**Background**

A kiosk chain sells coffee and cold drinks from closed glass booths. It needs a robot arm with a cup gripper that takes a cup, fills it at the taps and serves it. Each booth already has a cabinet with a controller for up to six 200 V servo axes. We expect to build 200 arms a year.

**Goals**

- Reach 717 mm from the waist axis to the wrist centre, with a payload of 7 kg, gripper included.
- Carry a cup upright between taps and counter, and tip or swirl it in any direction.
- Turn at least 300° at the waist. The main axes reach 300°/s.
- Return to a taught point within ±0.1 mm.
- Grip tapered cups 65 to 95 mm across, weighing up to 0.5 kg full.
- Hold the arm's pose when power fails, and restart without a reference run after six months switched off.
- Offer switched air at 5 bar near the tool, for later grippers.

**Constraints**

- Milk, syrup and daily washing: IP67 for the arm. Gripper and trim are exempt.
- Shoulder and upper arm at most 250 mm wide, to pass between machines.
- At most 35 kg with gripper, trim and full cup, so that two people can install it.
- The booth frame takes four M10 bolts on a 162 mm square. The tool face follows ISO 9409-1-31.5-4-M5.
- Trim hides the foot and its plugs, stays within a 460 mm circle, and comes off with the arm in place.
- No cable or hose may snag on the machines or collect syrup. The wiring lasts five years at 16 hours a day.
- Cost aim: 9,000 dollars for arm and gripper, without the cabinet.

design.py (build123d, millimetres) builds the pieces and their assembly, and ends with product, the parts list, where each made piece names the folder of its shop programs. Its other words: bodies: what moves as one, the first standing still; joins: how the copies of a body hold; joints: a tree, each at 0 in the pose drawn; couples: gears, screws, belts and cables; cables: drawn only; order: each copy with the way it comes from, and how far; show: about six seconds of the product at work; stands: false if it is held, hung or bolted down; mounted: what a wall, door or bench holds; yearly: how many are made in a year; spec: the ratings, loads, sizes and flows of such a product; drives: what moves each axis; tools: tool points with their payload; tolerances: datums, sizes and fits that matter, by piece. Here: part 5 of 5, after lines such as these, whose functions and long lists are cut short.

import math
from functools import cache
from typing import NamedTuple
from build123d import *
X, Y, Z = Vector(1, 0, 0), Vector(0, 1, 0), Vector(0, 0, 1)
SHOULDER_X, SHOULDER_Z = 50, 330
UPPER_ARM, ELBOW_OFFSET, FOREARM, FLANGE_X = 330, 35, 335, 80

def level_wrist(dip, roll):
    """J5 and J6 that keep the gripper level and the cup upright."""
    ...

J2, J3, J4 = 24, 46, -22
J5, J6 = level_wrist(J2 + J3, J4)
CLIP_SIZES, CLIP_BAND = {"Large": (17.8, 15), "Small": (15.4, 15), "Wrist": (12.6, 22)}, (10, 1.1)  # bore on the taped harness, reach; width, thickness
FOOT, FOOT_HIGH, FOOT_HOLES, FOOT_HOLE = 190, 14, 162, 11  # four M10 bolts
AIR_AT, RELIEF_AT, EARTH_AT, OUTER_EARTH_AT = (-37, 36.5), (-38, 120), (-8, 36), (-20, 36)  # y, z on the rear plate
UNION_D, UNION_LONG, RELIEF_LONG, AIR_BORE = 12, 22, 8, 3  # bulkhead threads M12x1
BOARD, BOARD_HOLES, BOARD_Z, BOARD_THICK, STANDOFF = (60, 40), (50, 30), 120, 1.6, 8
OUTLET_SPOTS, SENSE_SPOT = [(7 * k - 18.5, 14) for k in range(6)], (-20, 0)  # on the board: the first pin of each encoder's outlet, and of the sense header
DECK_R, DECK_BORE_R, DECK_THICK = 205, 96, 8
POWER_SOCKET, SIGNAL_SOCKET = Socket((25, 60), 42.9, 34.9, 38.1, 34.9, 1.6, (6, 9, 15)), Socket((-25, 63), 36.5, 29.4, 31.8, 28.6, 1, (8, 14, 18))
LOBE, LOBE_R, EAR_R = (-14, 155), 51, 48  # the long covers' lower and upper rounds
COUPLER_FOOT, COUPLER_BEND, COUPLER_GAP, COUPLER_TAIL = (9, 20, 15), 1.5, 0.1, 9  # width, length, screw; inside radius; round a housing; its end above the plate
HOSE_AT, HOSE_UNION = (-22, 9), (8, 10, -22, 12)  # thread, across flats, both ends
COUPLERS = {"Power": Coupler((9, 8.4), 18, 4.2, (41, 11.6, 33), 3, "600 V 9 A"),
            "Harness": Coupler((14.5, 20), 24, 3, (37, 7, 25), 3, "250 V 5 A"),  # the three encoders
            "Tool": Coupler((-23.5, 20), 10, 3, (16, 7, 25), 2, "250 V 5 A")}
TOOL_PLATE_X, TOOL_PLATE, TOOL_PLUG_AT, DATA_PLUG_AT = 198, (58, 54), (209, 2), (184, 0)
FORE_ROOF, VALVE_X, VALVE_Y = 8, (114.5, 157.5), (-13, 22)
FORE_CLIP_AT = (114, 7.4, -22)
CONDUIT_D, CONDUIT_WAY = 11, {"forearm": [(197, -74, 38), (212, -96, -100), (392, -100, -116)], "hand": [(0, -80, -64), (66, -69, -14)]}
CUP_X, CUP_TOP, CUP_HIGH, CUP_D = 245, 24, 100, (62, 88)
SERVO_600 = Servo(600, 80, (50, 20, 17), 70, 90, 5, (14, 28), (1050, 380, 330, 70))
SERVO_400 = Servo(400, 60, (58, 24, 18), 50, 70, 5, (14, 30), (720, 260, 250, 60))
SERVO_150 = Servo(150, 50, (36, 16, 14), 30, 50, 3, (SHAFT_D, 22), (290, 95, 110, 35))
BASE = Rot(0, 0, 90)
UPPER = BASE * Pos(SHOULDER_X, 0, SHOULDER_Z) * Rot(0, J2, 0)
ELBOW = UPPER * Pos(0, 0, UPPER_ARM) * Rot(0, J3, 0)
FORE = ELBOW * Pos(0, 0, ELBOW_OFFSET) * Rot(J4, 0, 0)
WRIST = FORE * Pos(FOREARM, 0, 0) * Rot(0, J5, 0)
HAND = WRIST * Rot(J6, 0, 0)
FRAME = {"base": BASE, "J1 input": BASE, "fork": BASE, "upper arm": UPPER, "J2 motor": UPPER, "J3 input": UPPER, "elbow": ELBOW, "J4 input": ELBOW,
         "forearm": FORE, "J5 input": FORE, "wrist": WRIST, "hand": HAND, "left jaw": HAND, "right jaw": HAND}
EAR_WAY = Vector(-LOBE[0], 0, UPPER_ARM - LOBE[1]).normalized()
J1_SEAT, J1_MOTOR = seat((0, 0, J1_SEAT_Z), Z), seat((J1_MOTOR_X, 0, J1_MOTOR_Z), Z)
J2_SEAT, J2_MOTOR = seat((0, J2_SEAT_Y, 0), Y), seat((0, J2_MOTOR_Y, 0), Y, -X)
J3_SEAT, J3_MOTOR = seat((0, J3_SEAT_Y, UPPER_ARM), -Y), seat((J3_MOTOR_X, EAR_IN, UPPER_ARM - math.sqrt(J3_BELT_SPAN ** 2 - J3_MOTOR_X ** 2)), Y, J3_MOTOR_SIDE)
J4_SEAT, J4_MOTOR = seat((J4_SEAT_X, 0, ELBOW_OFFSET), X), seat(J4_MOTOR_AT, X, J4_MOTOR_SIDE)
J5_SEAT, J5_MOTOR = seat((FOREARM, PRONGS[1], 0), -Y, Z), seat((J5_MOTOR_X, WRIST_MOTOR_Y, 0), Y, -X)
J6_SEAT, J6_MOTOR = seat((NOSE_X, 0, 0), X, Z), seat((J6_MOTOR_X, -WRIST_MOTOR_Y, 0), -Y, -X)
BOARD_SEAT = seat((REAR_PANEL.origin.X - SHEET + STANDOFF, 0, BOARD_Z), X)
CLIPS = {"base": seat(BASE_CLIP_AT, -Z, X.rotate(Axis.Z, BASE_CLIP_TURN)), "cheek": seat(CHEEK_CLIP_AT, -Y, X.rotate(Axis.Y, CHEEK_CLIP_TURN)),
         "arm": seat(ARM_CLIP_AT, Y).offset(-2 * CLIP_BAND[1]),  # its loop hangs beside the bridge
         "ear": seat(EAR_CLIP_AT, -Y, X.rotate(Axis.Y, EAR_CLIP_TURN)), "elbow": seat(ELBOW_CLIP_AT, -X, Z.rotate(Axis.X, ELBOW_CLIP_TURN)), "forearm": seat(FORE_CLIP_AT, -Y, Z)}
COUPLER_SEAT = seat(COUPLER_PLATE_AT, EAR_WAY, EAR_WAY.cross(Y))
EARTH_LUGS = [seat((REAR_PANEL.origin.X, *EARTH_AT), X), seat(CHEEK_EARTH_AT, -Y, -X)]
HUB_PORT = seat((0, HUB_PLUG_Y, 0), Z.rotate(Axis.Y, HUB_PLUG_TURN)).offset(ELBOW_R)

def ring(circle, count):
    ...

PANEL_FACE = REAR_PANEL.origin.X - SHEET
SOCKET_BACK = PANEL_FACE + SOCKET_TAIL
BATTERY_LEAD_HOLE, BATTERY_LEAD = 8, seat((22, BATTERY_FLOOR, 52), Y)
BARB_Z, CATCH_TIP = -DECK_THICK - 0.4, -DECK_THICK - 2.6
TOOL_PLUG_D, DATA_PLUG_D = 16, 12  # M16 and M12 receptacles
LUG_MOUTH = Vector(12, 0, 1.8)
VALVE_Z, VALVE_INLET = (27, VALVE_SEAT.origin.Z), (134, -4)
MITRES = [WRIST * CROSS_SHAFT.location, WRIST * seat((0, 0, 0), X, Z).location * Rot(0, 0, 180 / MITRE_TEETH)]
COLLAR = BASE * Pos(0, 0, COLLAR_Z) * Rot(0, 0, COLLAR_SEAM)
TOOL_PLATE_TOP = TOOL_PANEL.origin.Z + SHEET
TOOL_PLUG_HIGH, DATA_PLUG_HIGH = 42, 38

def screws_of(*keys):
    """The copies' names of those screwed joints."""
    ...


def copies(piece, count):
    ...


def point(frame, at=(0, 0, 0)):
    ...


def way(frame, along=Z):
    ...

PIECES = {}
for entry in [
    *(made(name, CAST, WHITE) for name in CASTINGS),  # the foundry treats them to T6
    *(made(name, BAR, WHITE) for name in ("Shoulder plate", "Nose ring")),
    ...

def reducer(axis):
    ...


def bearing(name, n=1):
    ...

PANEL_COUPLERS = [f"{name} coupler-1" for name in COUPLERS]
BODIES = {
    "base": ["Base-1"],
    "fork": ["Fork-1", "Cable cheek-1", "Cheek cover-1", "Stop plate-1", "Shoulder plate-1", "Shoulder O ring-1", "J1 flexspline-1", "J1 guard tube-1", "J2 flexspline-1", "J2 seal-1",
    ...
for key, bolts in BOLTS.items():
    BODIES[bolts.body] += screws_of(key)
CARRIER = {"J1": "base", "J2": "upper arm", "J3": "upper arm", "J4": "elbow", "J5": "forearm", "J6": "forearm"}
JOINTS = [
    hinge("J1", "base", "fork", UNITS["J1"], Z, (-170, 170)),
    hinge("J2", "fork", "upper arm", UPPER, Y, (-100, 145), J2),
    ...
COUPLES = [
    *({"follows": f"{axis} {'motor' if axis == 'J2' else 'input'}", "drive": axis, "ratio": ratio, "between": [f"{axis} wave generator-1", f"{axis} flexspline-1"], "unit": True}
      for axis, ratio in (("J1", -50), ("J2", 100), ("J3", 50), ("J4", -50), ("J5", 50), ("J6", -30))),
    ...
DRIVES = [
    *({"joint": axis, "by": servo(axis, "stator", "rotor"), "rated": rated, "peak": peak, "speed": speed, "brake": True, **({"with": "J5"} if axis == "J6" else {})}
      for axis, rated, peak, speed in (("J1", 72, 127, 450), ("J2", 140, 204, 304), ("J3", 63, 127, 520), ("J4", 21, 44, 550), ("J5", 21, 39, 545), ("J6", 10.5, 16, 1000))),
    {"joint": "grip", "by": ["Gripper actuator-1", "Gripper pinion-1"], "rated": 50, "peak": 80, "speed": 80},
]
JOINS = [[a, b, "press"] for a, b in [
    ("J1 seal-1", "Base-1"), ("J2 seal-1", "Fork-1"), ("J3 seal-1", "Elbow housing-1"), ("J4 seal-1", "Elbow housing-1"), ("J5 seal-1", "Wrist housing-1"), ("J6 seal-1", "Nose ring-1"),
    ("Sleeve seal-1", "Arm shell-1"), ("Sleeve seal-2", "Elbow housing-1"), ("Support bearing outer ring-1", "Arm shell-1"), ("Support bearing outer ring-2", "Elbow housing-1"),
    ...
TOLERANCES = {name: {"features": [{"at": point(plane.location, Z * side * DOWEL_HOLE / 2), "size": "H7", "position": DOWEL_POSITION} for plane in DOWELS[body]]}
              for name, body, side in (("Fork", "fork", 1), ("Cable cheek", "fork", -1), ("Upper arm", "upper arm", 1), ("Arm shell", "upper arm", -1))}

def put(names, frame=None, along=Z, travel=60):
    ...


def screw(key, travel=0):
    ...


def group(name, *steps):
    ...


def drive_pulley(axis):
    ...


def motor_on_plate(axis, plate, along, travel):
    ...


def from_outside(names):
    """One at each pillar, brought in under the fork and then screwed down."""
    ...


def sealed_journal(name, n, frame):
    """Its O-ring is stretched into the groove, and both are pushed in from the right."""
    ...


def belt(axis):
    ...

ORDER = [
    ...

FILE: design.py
    group("elbow", put("Elbow housing-1"), put(reducer("J3")[:2], ELBOW, Y), screw("J3 output"), put("J3 seal-1", ELBOW, Y), put("Wave washer-1", ELBOW, Y),
          group("J3 input", put("J3 wave generator-1"), put(bearing("Pilot", 1), ELBOW, -Y)), put("@J3 input", ELBOW, Y),
          put(bearing("Support", 2), ELBOW, -Y), put("Sleeve seal-2", ELBOW, -Y), put("J4 seal-1", ELBOW, X), put("Stop pin-1", ELBOW, Y), put("Elbow bumper-1", ELBOW, Y),
          screw("bracket plugs"), put("Hub plug-1", ELBOW, HUB_PORT.z_dir, 10), put(copies("Guard dowel", 2), ELBOW, -X)),
    {"put": ["@elbow"], "path": [way(UPPER, -Y * 35), way(UPPER, Z * 200)]},
    screw("J3 fixed"), put("J3 input seal-1", UPPER, Y), *drive_pulley("J3 input"), belt("J3"),
    put("Arm shell-1", UPPER, -Y, 90), screw("arm ties"), put(bearing("Support", 1), UPPER, -Y), put("Sleeve seal-1", UPPER, -Y), *sealed_journal("Cable sleeve-2", 2, UPPER), screw("J3 sleeve"),
    put("Cable cheek-1", BASE, -Y, 90), screw("cheek lugs"), screw("cheek ties"), *sealed_journal("Cable sleeve-1", 1, BASE), screw("J2 sleeve"),
    group("couplers", put("Coupler plate-1"), *(put(name, UPPER, -EAR_WAY, 20) for name in ("Hose coupler-1", *reversed(PANEL_COUPLERS))), put("Hose nut-1", UPPER, EAR_WAY, 15)),
    put("@couplers", UPPER, -Y), screw("couplers", 35),
    group("forearm", put("Forearm-1"), put("J4 guard tube-1", FORE, -X), put(reducer("J4"), FORE, -X, 110), screw("J4 output"),
          group("valves", put("Valve block-1"), put("Valve gasket-1", FORE)), {"put": ["@valves"], "path": [way(FORE, -Z * 10), way(FORE, Y * 80)]}, screw("valves"), put([*copies("Port plug", 6), "Silencer-1"], FORE), screw("forearm plug")),
    put("@forearm", FORE, X, 100), screw("J4 fixed"), put("J4 pulley-1", ELBOW, -X, 110), screw("J4 pulley"), *motor_on_plate("J4", "Wrist motor plate-1", -Z, 100), belt("J4"),
    put("J4 guard plate-1", ELBOW, -X, 100), screw("guard plate", 60),
    # The J6 reducer comes with its pilot bearing and wave washer inside
    group("J6 drive", put("J6 wave generator-1"), put(bearing("Pilot", 3), WRIST, X), put("Wave washer-3", WRIST, X), put("J6 flexspline-1", WRIST, X), put("J6 circular spline-1", WRIST, -X),
          put("Bearing spacer-1", WRIST, -X), put(bearing("Nose"), WRIST, -X), put("Gear spacer-1", WRIST, -X), put("Mitre gear-2", WRIST, -X), put("Gear set screw-2", MITRES[1], X, 10)),
    group("shaft and bearing", put("Cross shaft-1"), put(bearing("Shaft", 1), WRIST, -Y)), group("flange", put("Tool flange-1"), put("Dowel-1", WRIST, X)),
    group("cross shaft", put("Bevel cartridge-1"), put("@shaft and bearing", WRIST, Y), put(bearing("Shaft", 2), WRIST, -Y), put("Mitre gear-1", WRIST, Y), put("Gear set screw-1", MITRES[0], X, 10)),
    group("wrist", put("Wrist housing-1"), put(reducer("J5")[:2], WRIST, Y), screw("J5 output"), put("J5 seal-1", WRIST, Y), put("Wave washer-2", WRIST, Y), put("Wrist seal-1", WRIST, -Y), put("@J6 drive", WRIST, X),
          put("@flange", WRIST, X), screw("J6 output"), group("nose", put("Nose ring-1"), put("J6 seal-1", WRIST, -X)), put("@nose", WRIST, X), screw("J6 fixed")),
    group("J5 input", put("J5 input cap-1"), put(bearing("J5 input"), FORE, -Y), put("J5 wave generator-1", FORE, -Y), put(bearing("Pilot", 2), FORE, -Y), put("J5 input seal-1", FORE, Y)),
    put("@wrist", FORE, X, 100), put("@J5 input", FORE, Y), screw("J5 fixed"), put("@cross shaft", WRIST, -Y), screw("cartridge"),
    *sealed_journal("Wrist bush-1", 3, FORE), put(bearing("Wrist"), FORE, -Y), screw("wrist bush"), *drive_pulley("J5 input"), *drive_pulley("cross"),
    *motor_on_plate("J5", "Wrist motor plate-2", Z, 100), belt("J5"), *motor_on_plate("J6", "Wrist motor plate-3", Z, 100), belt("J6"),
    group("tool plate", put("Tool plate-1"), put("Tool connector-1", FORE), put("Ring nut M16-1", FORE, -Z), put("Data connector-1", FORE), put("Ring nut M12-1", FORE, -Z)),
    group("rear plate", put("Connector plate-1"), put([*copies("Standoff", 4), "Earth stud-1"], BASE, -X), put([*copies("Socket stud", 8), "Earth stud-2"], BASE, X),
          put(["Air inlet-1", "Relief valve-1"], BASE, -X), put(copies("Union nut", 2), BASE, X), put(["Main socket-1", "Signal socket-1"], BASE, -X), put([*copies("Socket nut", 8), "Earth nut-2"], BASE, -X),
          put("Backup board-1", BASE, X), screw("board"), put("Earth lug-1", BASE, X), put("Earth nut-1", BASE, X), put("Connector gasket-1", BASE, X)),
    # Each half of the harness is wired to its plate on the bench, and threaded with its crimped contacts in a pulling sock: the lower half from the base, the upper
    # from the forearm. The contacts are then clicked into their housings, and couplers and motors are plugged; the order has no word for cables
    put("@rear plate", BASE, -X), screw("panel"), put("Tool gasket-1", FORE), put("@tool plate", FORE), screw("tool plate"),
    {"put": ["Large cable clip-2"], "path": [way(BASE, -Z * 30), way(BASE, Vector(40, -30)), way(BASE, -Z * 60)]}, screw("base clip", 80),
    put("Bottom gasket-1", BASE, -Z), put("Bottom plate-1", BASE, -Z), screw("bottom"),  # J1's slack settles on it before the cheek's clip is closed
    put("Large cable clip-1", BASE, -Y), screw("cheek clip"), put("Earth lug-2", BASE, -Y), screw("earth"),
    {"put": ["Large cable clip-3"], "path": [way(UPPER, -Y * 5), way(UPPER, Z * 20), way(UPPER, -Y * 60)]}, screw("arm clip", 50),
    put("Small cable clip-1", UPPER, -Y), screw("ear clip"),
    {"put": ["Wrist cable clip-1"], "path": [way(ELBOW, -X * 8), way(ELBOW, Y * 12), way(ELBOW, -X * 60)]}, screw("elbow clip", 60), {"put": ["Harness tie-1"], "in_place": "tied"},
    put("Cheek gasket-1", BASE, -Y), put("Cheek cover-1", BASE, -Y), screw("cheek cover"),
    put("Cap gasket-1", ELBOW, -X), put("Elbow cap-1", ELBOW, -X), screw("cap"), put("Wrist cable clip-2", FORE, -Y), screw("forearm clip"),
    *(step for n, side, along in ((1, "left", Y), (2, "right", -Y)) for step in (
        put(f"Forearm gasket-{n}", FORE, along, 14), put(f"Forearm cover-{n}", FORE, along, 14), screw(f"{side} fore cover"),
        put(f"Long gasket-{n}", UPPER, along), put(f"Long cover-{n}", UPPER, along), screw(f"{side} long cover"))),
    put("Gripper adapter-1", HAND, X), screw("adapter"), put(["Gripper actuator-1", "Gripper pinion-1", "Left jaw-1", "Right jaw-1"], HAND, X), screw("actuator"),
    put("Gripper shell-1", HAND), screw("shell"), put("Gripper lid-1", HAND, -Z), screw("shell lid"), put(copies("Gripper plug", 2), HAND, -Y), {"put": copies("Conduit tie", 2), "in_place": "tied"},
    put("Finger-1", HAND, X), screw("left finger"), put("Right finger-1", HAND, X), screw("right finger"), put("Finger pad-1", HAND, -Y, 20), put("Finger pad-2", HAND, Y, 20),
    # In the kiosk, once the foot is bolted down and the sockets are plugged
    *from_outside(copies("Pillar", 8)), put("Deck ring-1", BASE, -X, 1.5 * DECK_R), put("Deck ring-2", BASE, X, 1.5 * DECK_R), *from_outside(screws_of("deck")),
    *({"put": [f"Collar half-{n}"], "path": [way(BASE, Z * (0.2 - CATCH_TIP)), way(COLLAR, Y * side * DECK_R)]} for n, side in ((1, 1), (2, -1))),
    put("Cup-1", HAND, Z, CUP_HIGH),
]

# ---------------------------------------------------------------- harness
def on(body, *points, plane=Plane.XY):
    return [(body, (FRAME[body] * plane.location * Pos(*at)).position) for at in points]


def bent(corner_list, radius):
    """Both ends of a run and of each of its bends, as (body, point, heading). A corner may bring a wider radius of its own."""
    headings = [(b[1] - a[1]).normalized() for a, b in zip(corner_list, corner_list[1:])]
    run = [(*corner_list[0], headings[0])]
    for (body, at, *own), before, after in zip(corner_list[1:], headings, headings[1:]):
        reach = max([radius, *own]) * math.tan(math.radians(before.get_angle(after)) / 2)
        run += [(body, at - before * reach, before), (body, at + after * reach, after)]
    return [*run, (*corner_list[-1], headings[-1])]


def slack(body, *points):
    """Corners of a loose loop, which bend as widely as J4's coil."""
    return [(*corner, COIL_BEND) for corner in on(body, *points)]


def clip_eye(place, kind, ahead=0):
    """The harness's middle in a clip, or so far beyond it."""
    d, reach = CLIP_SIZES[kind]
    return CLIPS[place].from_local_coords((reach, ahead, d / 2 + CLIP_BAND[1]))


# A clip grips the harness on each side of J1 to J4. Between two clips its lines run as loose, unsheathed twisted pairs in a greased braid,
# so that they slide on each other and spread the twist over their length; each is drawn as one round cable
# Lines and hose are of torsion grade (360 degrees a metre either way). Nothing ties an axis's slack, and the second of its clips is closed
# with the slack settled and that axis in the middle of its range.
ARM_CLIP_EYE, EAR_RUN = clip_eye("arm", "Large"), -93  # the harness's middle under the right long cover
J1_LOOP = [(0, 58, 62), (66, 24, 44), (52, -50, 27), (0, 0, 27)]  # the corners of J1's slack, in the front of the base
J2_TURN = [(8, -54, 54), (26, 34, 68), (-30, 34, 88), ARM_CLIP_EYE - Z * 29]  # of J2's, one turn between the two motors in the upper arm
J3_SPIRAL = [(24, 224), (24, 352), (-20, 355), (-41, 247), (13, 238), (0, UPPER_ARM)]  # x, z of J3's, through the ear's clip and once round to the axis
# J4's slack is a loose coil round its axis, between guard plate and elbow cap. The forearm's clip is closed last, with the coil settled under the cap.
J4_COIL = [(2, 23, 68), (3, 19, 21), (-1, -27, 21), (-13, -27, 68),  # the corners of its first turn
           (-13, 22, 68), (-10, 19, 21), (-14, -33, 20), (-27, -33, 68),  # of the second
           (-27, 26, 65), (-58, 22, 27), (-42, -32, 30), (4, 0, ELBOW_OFFSET)]  # of the bight in the cap, which leads through both turns to the guard tube
COIL_BEND, COIL_LAY = 22, -390  # its bends' radius; the lines go round each other by so many degrees, so that none keeps to the inside
TRUNK = bent([*on("base", (SOCKET_BACK, 33, 62)), *slack("base", *J1_LOOP),
              *on("fork", (0, 0, 232), (2, -99, 233), (SHOULDER_X, -102.5, SHOULDER_Z)),
              *on("upper arm", (0, -60, 0)), *slack("upper arm", *J2_TURN), *on("upper arm", ARM_CLIP_EYE + Z * 13, (LOBE[0], EAR_RUN, 190)),
              *slack("upper arm", *((x, EAR_RUN, z) for x, z in J3_SPIRAL)),
              *on("elbow", (0, -41, 0), clip_eye("elbow", "Wrist", -10.5), clip_eye("elbow", "Wrist"))], 19)
COIL_STATIONS = [len(TRUNK) + 2 * k + 1 for k in range(len(J4_COIL))]  # where its bends end
TRUNK += bent([*on("elbow", clip_eye("elbow", "Wrist"), clip_eye("elbow", "Wrist", 18), *J4_COIL),
               *on("forearm", (FORE_CLIP_AT[0] + CLIP_BAND[0] / 2, 0, 0))], COIL_BEND)[1:]
BASE_BEND, CHEEK_ENTRY, ARM_CLIP_EXIT, EAR_EXIT, ELBOW_TIE = 1, 12, 25, 31, 42  # stations of the trunk
TURN_STATIONS, TURN_LAY = (18, 20, 22, 24), -128  # where the bends of J2's turn end, and its lay


def strand(radius, angle):
    """One cable's place in the trunk, carried along without twist but for the lay of J2's turn and J4's coil."""
    side, last, run = TRUNK[0][2].cross(Z).normalized().rotate(Axis((0, 0, 0), TRUNK[0][2]), angle) * radius, TRUNK[0][2], []
    for station, (body, at, heading) in enumerate(TRUNK):
        if last.get_angle(heading) > 0.01:
            side = side.rotate(Axis((0, 0, 0), last.cross(heading)), last.get_angle(heading))
        for stations, lay in ((TURN_STATIONS, TURN_LAY), (COIL_STATIONS, COIL_LAY)):
            if station in stations:
                side = side.rotate(Axis((0, 0, 0), heading), lay / len(stations))
        run.append((body, at + side, last := heading))
    return run


def branch(run, d, body, ahead, *corner_lists):
    """Goes straight on from the run's end by so much, then through the corners."""
    _, at, heading = run[-1]
    return run + bent([(body, at), (body, at + heading * ahead), *(c for corner_list in corner_lists for c in corner_list)], BEND * d)[1:]


def backward(run):
    return [(body, at, -heading) for body, at, heading in reversed(run)]


def plug(axis, kind, side, lead=14):
    """The last straight to a motor's power or encoder socket, from a side in the motor's frame."""
    plane, motor = SERVO_SEATS[axis]
    cap, deep = 1 + motor.lengths[2] / 2 - sum(motor.lengths), motor.lengths[2] / 2 - 2
    if kind == "encoder":
        middle, half = Vector(21.5, 0, cap), Vector(2.5, 6, deep)
    elif motor is SERVO_150:
        middle, half = Vector(motor.side / 2 + 3.5, 0, 6 - motor.lengths[0]), Vector(3.5, 8, 6)
    else:
        middle, half = Vector(-22.5, 0, cap), Vector(3.5, 8, deep)
    end = middle + side * abs(half.dot(side))
    return on(CARRIER[axis], end + side * lead, end, plane=plane)


def cable(d, finish, run):
    return {"d": d, "finish": finish, "through": [[body, [round(v, 2) for v in at], [round(v, 4) for v in heading]] for body, at, heading in run]}


def lead(d, finish, *corner_lists, radius=0):
    return cable(d, finish, bent([c for corner_list in corner_lists for c in corner_list], radius or BEND * d))


def from_base(d, finish, place, station):
    """A line of the trunk, from its socket or union on the rear plate up to a station."""
    run = strand(*place)[:station + 1]
    if finish in (POWER, EARTH):
        return run
    if finish == HOSE:
        return backward(branch(backward(run[BASE_BEND:]), d, "base", 62, on("base", *HOSE_WAY, (PANEL_FACE + UNION_LONG, *AIR_AT))))
    contact = Vector(SIGNAL_SOCKET.at) - (X * place[0]).rotate(Axis.Z, place[1])
    return backward(branch(backward(run[BASE_BEND:]), d, "base", 85, from_socket(contact.X, contact.Y, 12)[::-1]))


def trunk_cable(d, finish, place, station, ahead, *corner_lists):
    return cable(d, finish, branch(from_base(d, finish, place, station), d, corner_lists[0][0][0], ahead, *corner_lists))


def port(name, line):
    """Where a line meets its coupler: across the plate, above the floor, and the coupler's two ends."""
    spec = COUPLERS[name]
    return spec.at[0] + (line - (spec.lines - 1) / 2) * spec.pitch * spec.poles / 2 / spec.lines, spec.at[1], COUPLER_TAIL - spec.size[2], COUPLER_TAIL


def coupled_cables(at, d, finish, place, station, ahead, *corner_lists):
    """A line to the elbow or forearm: one cable from the base to its coupler, and one onward."""
    x, y, start, end = at
    below, above = (on("upper arm", (x, y, corner), (x, y, z), plane=COUPLER_SEAT) for corner, z in ((-37, start), (end + 11, end)))
    run = backward(branch(backward(strand(*place)[EAR_EXIT:station and station + 1]), d, "upper arm", 108, above))
    return trunk_cable(d, finish, place, ARM_CLIP_EXIT, 13, below), cable(d, finish, branch(run, d, corner_lists[0][0][0], ahead, *corner_lists))


def from_socket(y, z, ahead):
    return on("base", (SOCKET_BACK, y, z), (SOCKET_BACK + ahead, y, z))


def board_lead(d, finish, contact, spot, ahead):
    """From a contact in the signal socket's outer ring to a header on the backup board."""
    y, z = (a + b for a, b in zip(SIGNAL_SOCKET.at, ring(SIGNAL_SOCKET.shell - 9, SIGNAL_SOCKET.rings[-1])[contact]))
    return lead(d, finish, from_socket(y, z, ahead), on("base", (*spot, ahead), (*spot, BOARD_THICK), plane=BOARD_SEAT))


def to_lug(body, plane):
    return on(body, LUG_MOUTH + X * 7, LUG_MOUTH, plane=plane)


SERVO_SEATS = {"J1": (J1_MOTOR, SERVO_400), "J2": (J2_MOTOR, SERVO_600), "J3": (J3_MOTOR, SERVO_400), "J4": (J4_MOTOR, SERVO_150), "J5": (J5_MOTOR, SERVO_150), "J6": (J6_MOTOR, SERVO_150)}
POWER, SIGNAL, BACKUP, EARTH, HOSE, PALE = "#d9661f plastic", "#2f7d3b plastic", "#7a3fa0 plastic", "#b9c22b plastic", "#2a62b8 plastic", "#dcd8cf plastic"
BEND, INNER, OUTER = 3.3, 3.8, 6.6  # bend radius in diameters; the trunk's two layers
HOSE_WAY = [(-95, 33, 86), (-95, -42, 86), (-72, -42, 66), (-72, *AIR_AT)]  # from the base's clip behind the J1 motor to the inlet
PLUG_Z, BOARD_TOP = TOOL_PLATE_TOP - 9, BOARD_SEAT.origin.X + BOARD_THICK
CONDUIT = bent([corner for body, spots in CONDUIT_WAY.items() for corner in on(body, *spots)], 72)


def gripper_lead(d, at, high, z):
    """From a connector on the forearm through the conduit to a plug on the gripper."""
    inside = [(body, spot + Vector(way(FORE, Y)) * z / 2.5, heading) for body, spot, heading in CONDUIT]
    start = on("forearm", (at[0], -46, TOOL_PLATE_TOP + high - d / 2 - 2), (at[0], -26, TOOL_PLATE_TOP + high - d / 2 - 2))
    return cable(4.5, "black rubber", [bent(start[::-1], 0)[0], *inside, bent(on("hand", (90, -69, z), (106, -69, z)), 0)[-1]])


# Rails, all from the controller cabinet; its stop button drops the amplifiers' contactor and the brake rail.
# Main socket, 31 contacts of 13 A: 18 phases, 12 for the brakes, 1 earth.
#   200 V three-phase, one amplifier axis a motor: J1 and J3 2.6 A (8 A peak), J2 3.8 A (11 A), on 0.5 mm2; J4 to J6 1.2 A (3.6 A), on 0.25 mm2.
#   24 V brake output, 0.3 A a brake: two cores of each orange motor cable.
# Signal socket, 41 contacts: 24 for the encoders, 6 that join their backup leads (left open in the cabinet), 2 battery sense, 2 tool supply, 3 valves, 4 gripper data; the shields end on its shell.
#   5 V encoder supply, 0.1 A each, and serial data to the axis card's six inputs: one green cable a motor.
#   24 V tool output, 2 A: black tool cable > tool connector > gripper's driver (0.85 A) and, by the valve lead, three valves; grey data cable > data connector > gripper.
# 6 V backup, 0.3 mA: cells > backup board (fuse, diode, buffer) > outlets J3 to J8 > a violet two-core lead each > signal socket > green cable > encoder.
#   At the socket each lead's plus shares a crimp with the backup core of one green cable, and its minus with that cable's 0 V core.
#   Low-battery sense: header J2 > grey lead > signal socket.
# At the coupler plate: phases, earth cores and brakes of J4 to J6 > power coupler (600 V 9 A, each contact in its own silo);
#   their encoders > harness coupler; tool supply, valves and gripper data > tool coupler.
# Protective earth: a cable of its own from the cabinet > outer earth stud > rear plate > inner stud > earth screw in the cheek, and > each motor's frame by a core of its cable.
# Air, 5 bar: inlet > blue hose > valve block > six ports (plugged, since this gripper is electric); the valves vent through the silencer.
#   If the hose fails, the relief valve on the rear plate keeps the housing under 0.3 bar.
CABLES = [
    lead(4, POWER, from_socket(28, 49, 12), plug("J1", "power", Y, 18)),
    lead(3, SIGNAL, from_socket(-28, 53, 10), plug("J1", "encoder", -Y, 30)),
    # The leads of J2 and J3 pass the upper arm's clip with the rest, and loop back to their motors
    trunk_cable(4, POWER, (OUTER, 270), ARM_CLIP_EXIT, 13.5, on("upper arm", (20, -57, 148), (19, -55, 75), (41, -59, 20)), plug("J2", "power", -Z, 15)),
    trunk_cable(3, SIGNAL, (OUTER, 90), ARM_CLIP_EXIT, 12, on("upper arm", (-39, -41, 146), (-37, -41, 105), (-24, -58, 50)), plug("J2", "encoder", -Z, 13)),
    trunk_cable(4, POWER, (OUTER, 330), ARM_CLIP_EXIT, 35, plug("J3", "power", -Y, 20)),
    trunk_cable(3, SIGNAL, (OUTER, 30), ARM_CLIP_EXIT, 45, plug("J3", "encoder", -Y, 15)),
    # The leads of J4 are tied to the rest below the elbow's clip, and loop back to their motor
    *coupled_cables(port("Power", 2), 3.5, POWER, (OUTER, 210), ELBOW_TIE, 24, on("elbow", (-29, -45, 43), (-27, -45, 19)), plug("J4", "power", Y, 12)),
    *coupled_cables(port("Harness", 2), 3, SIGNAL, (OUTER, 150), ELBOW_TIE, 19, on("elbow", (-40, -44, 20)), plug("J4", "encoder", Y, 24)),
    *coupled_cables(port("Power", 0), 3.5, POWER, (INNER, 60), None, 8, on("forearm", (142, -2, -33)), plug("J5", "power", -Y, 25)),
    *coupled_cables(port("Harness", 0), 3, SIGNAL, (INNER, 0), None, 8, on("forearm", (142, -8, -33), (192, -8, -33)), plug("J5", "encoder", -Y, 27)),
    *coupled_cables(port("Power", 1), 3.5, POWER, (0, 0), None, 4, plug("J6", "power", X, 5)),
    *coupled_cables(port("Harness", 1), 3, SIGNAL, (INNER, 120), None, 8, plug("J6", "encoder", X, 9)),
    *coupled_cables(port("Tool", 0), 3.5, "black rubber", (INNER, 240), None, 10, on("forearm", (139, 31, 30), (188, 31, 30), (*TOOL_PLUG_AT, 27.3), (*TOOL_PLUG_AT, PLUG_Z))),
    *coupled_cables(port("Tool", 1), 3, "grey rubber", (INNER, 180), None, 9, on("forearm", (133, 26, 22), (148, 26, 29), (172, 26, 29), (*DATA_PLUG_AT, 29), (*DATA_PLUG_AT, PLUG_Z))),
    *coupled_cables((*HOSE_AT, *HOSE_UNION[2:]), 4, HOSE, (INNER, 300), None, 15, on("forearm", (*VALVE_INLET, VALVE_Z[0]))),
    lead(2.5, "black rubber", on("forearm", (VALVE_X[1], -8, 30.5), (196, -8, 30.5), (TOOL_PLUG_AT[0], -2.5, 30.5), (TOOL_PLUG_AT[0], -2.5, PLUG_Z))),
    *(lead(1.5, colour, on("base", (x, -18, 8), (x, 0, 8), (x, 0, -11), plane=BATTERY_LEAD), on("base", (x + 12, 67, 95), (-72, 48, 95 + x), (-90, 28, 100 + x), (-90, y, BOARD_Z), (BOARD_TOP, y, BOARD_Z)))
      for colour, x, y in (("#c0281e plastic", -1, 19), ("black plastic", 1, 21.5))),
    *(board_lead(1.5, BACKUP, k, spot, 14) for k, spot in enumerate(reversed(OUTLET_SPOTS), 2)),
    board_lead(1.5, "grey rubber", len(OUTLET_SPOTS) + 2, SENSE_SPOT, 11),
    lead(2.5, EARTH, from_socket(36, 52, 12), on("base", (SOCKET_BACK + 12, 22, EARTH_AT[1])), to_lug("base", EARTH_LUGS[0])),
    trunk_cable(2.5, EARTH, (OUTER, 0), CHEEK_ENTRY, 36, to_lug("fork", EARTH_LUGS[1])),
    gripper_lead(TOOL_PLUG_D, TOOL_PLUG_AT, TOOL_PLUG_HIGH, 6), gripper_lead(DATA_PLUG_D, DATA_PLUG_AT, DATA_PLUG_HIGH, -6), cable(CONDUIT_D, PALE, CONDUIT),
]


def carry(j1, j2, j3, j4, seconds, tip=0):
    j5, j6 = level_wrist(j2 + j3, j4)
    return {"move": {name: round(angle, 1) for name, angle in (("J1", j1), ("J2", j2 - J2), ("J3", j3 - J3), ("J4", j4 - J4), ("J5", j5 - J5), ("J6", j6 + tip - J6))}, "seconds": seconds}


SHOW = [carry(25, 0, 40, 0, 0.8), carry(-150, -10, 40, 0, 1.4), carry(-150, 25, 15, 25, 0.7, -20), carry(-150, -10, 40, 0, 0.7, 10), carry(0, 5, 45, -15, 1.3), carry(0, J2, J3, J4, 0.7),
        {"move": {"grip": 6}, "seconds": 0.3}, {"move": {"grip": 0}, "seconds": 0.3}]

product = {
    "name": "Barista robot: six-axis arm with cup gripper",
    "yearly": 200,
    "pieces": PIECES,
    "bodies": BODIES,
    "joins": JOINS,
    "tolerances": TOLERANCES,
    "joints": JOINTS,
    "couples": COUPLES,
    "drives": DRIVES,
    "tools": [{"on": "Tool flange-1", "at": point(HAND, (FLANGE_X, 0, 0)), "payload_kg": 7}],
    "cables": CABLES,
    "order": ORDER,
    "show": SHOW,
    "stands": False,
    "mounted": ["Base-1"],
    "spec": {"grams": 28000,
             "flows": [{"of": "air", "bar": 5, "in": point(BASE, (PANEL_FACE - 8, *AIR_AT)), "out": point(FORE, (*VALVE_INLET, VALVE_Z[0] + 2)), "bore": 2}],
             "ip": 67,  # the arm alone: gripper and collar are not sealed
             "volts": 200, "watts": 500, "mates": [["Tool flange-1", "PCD 31.5"], ["Base-1", f"holes {FOOT_HOLES}"]]},
}
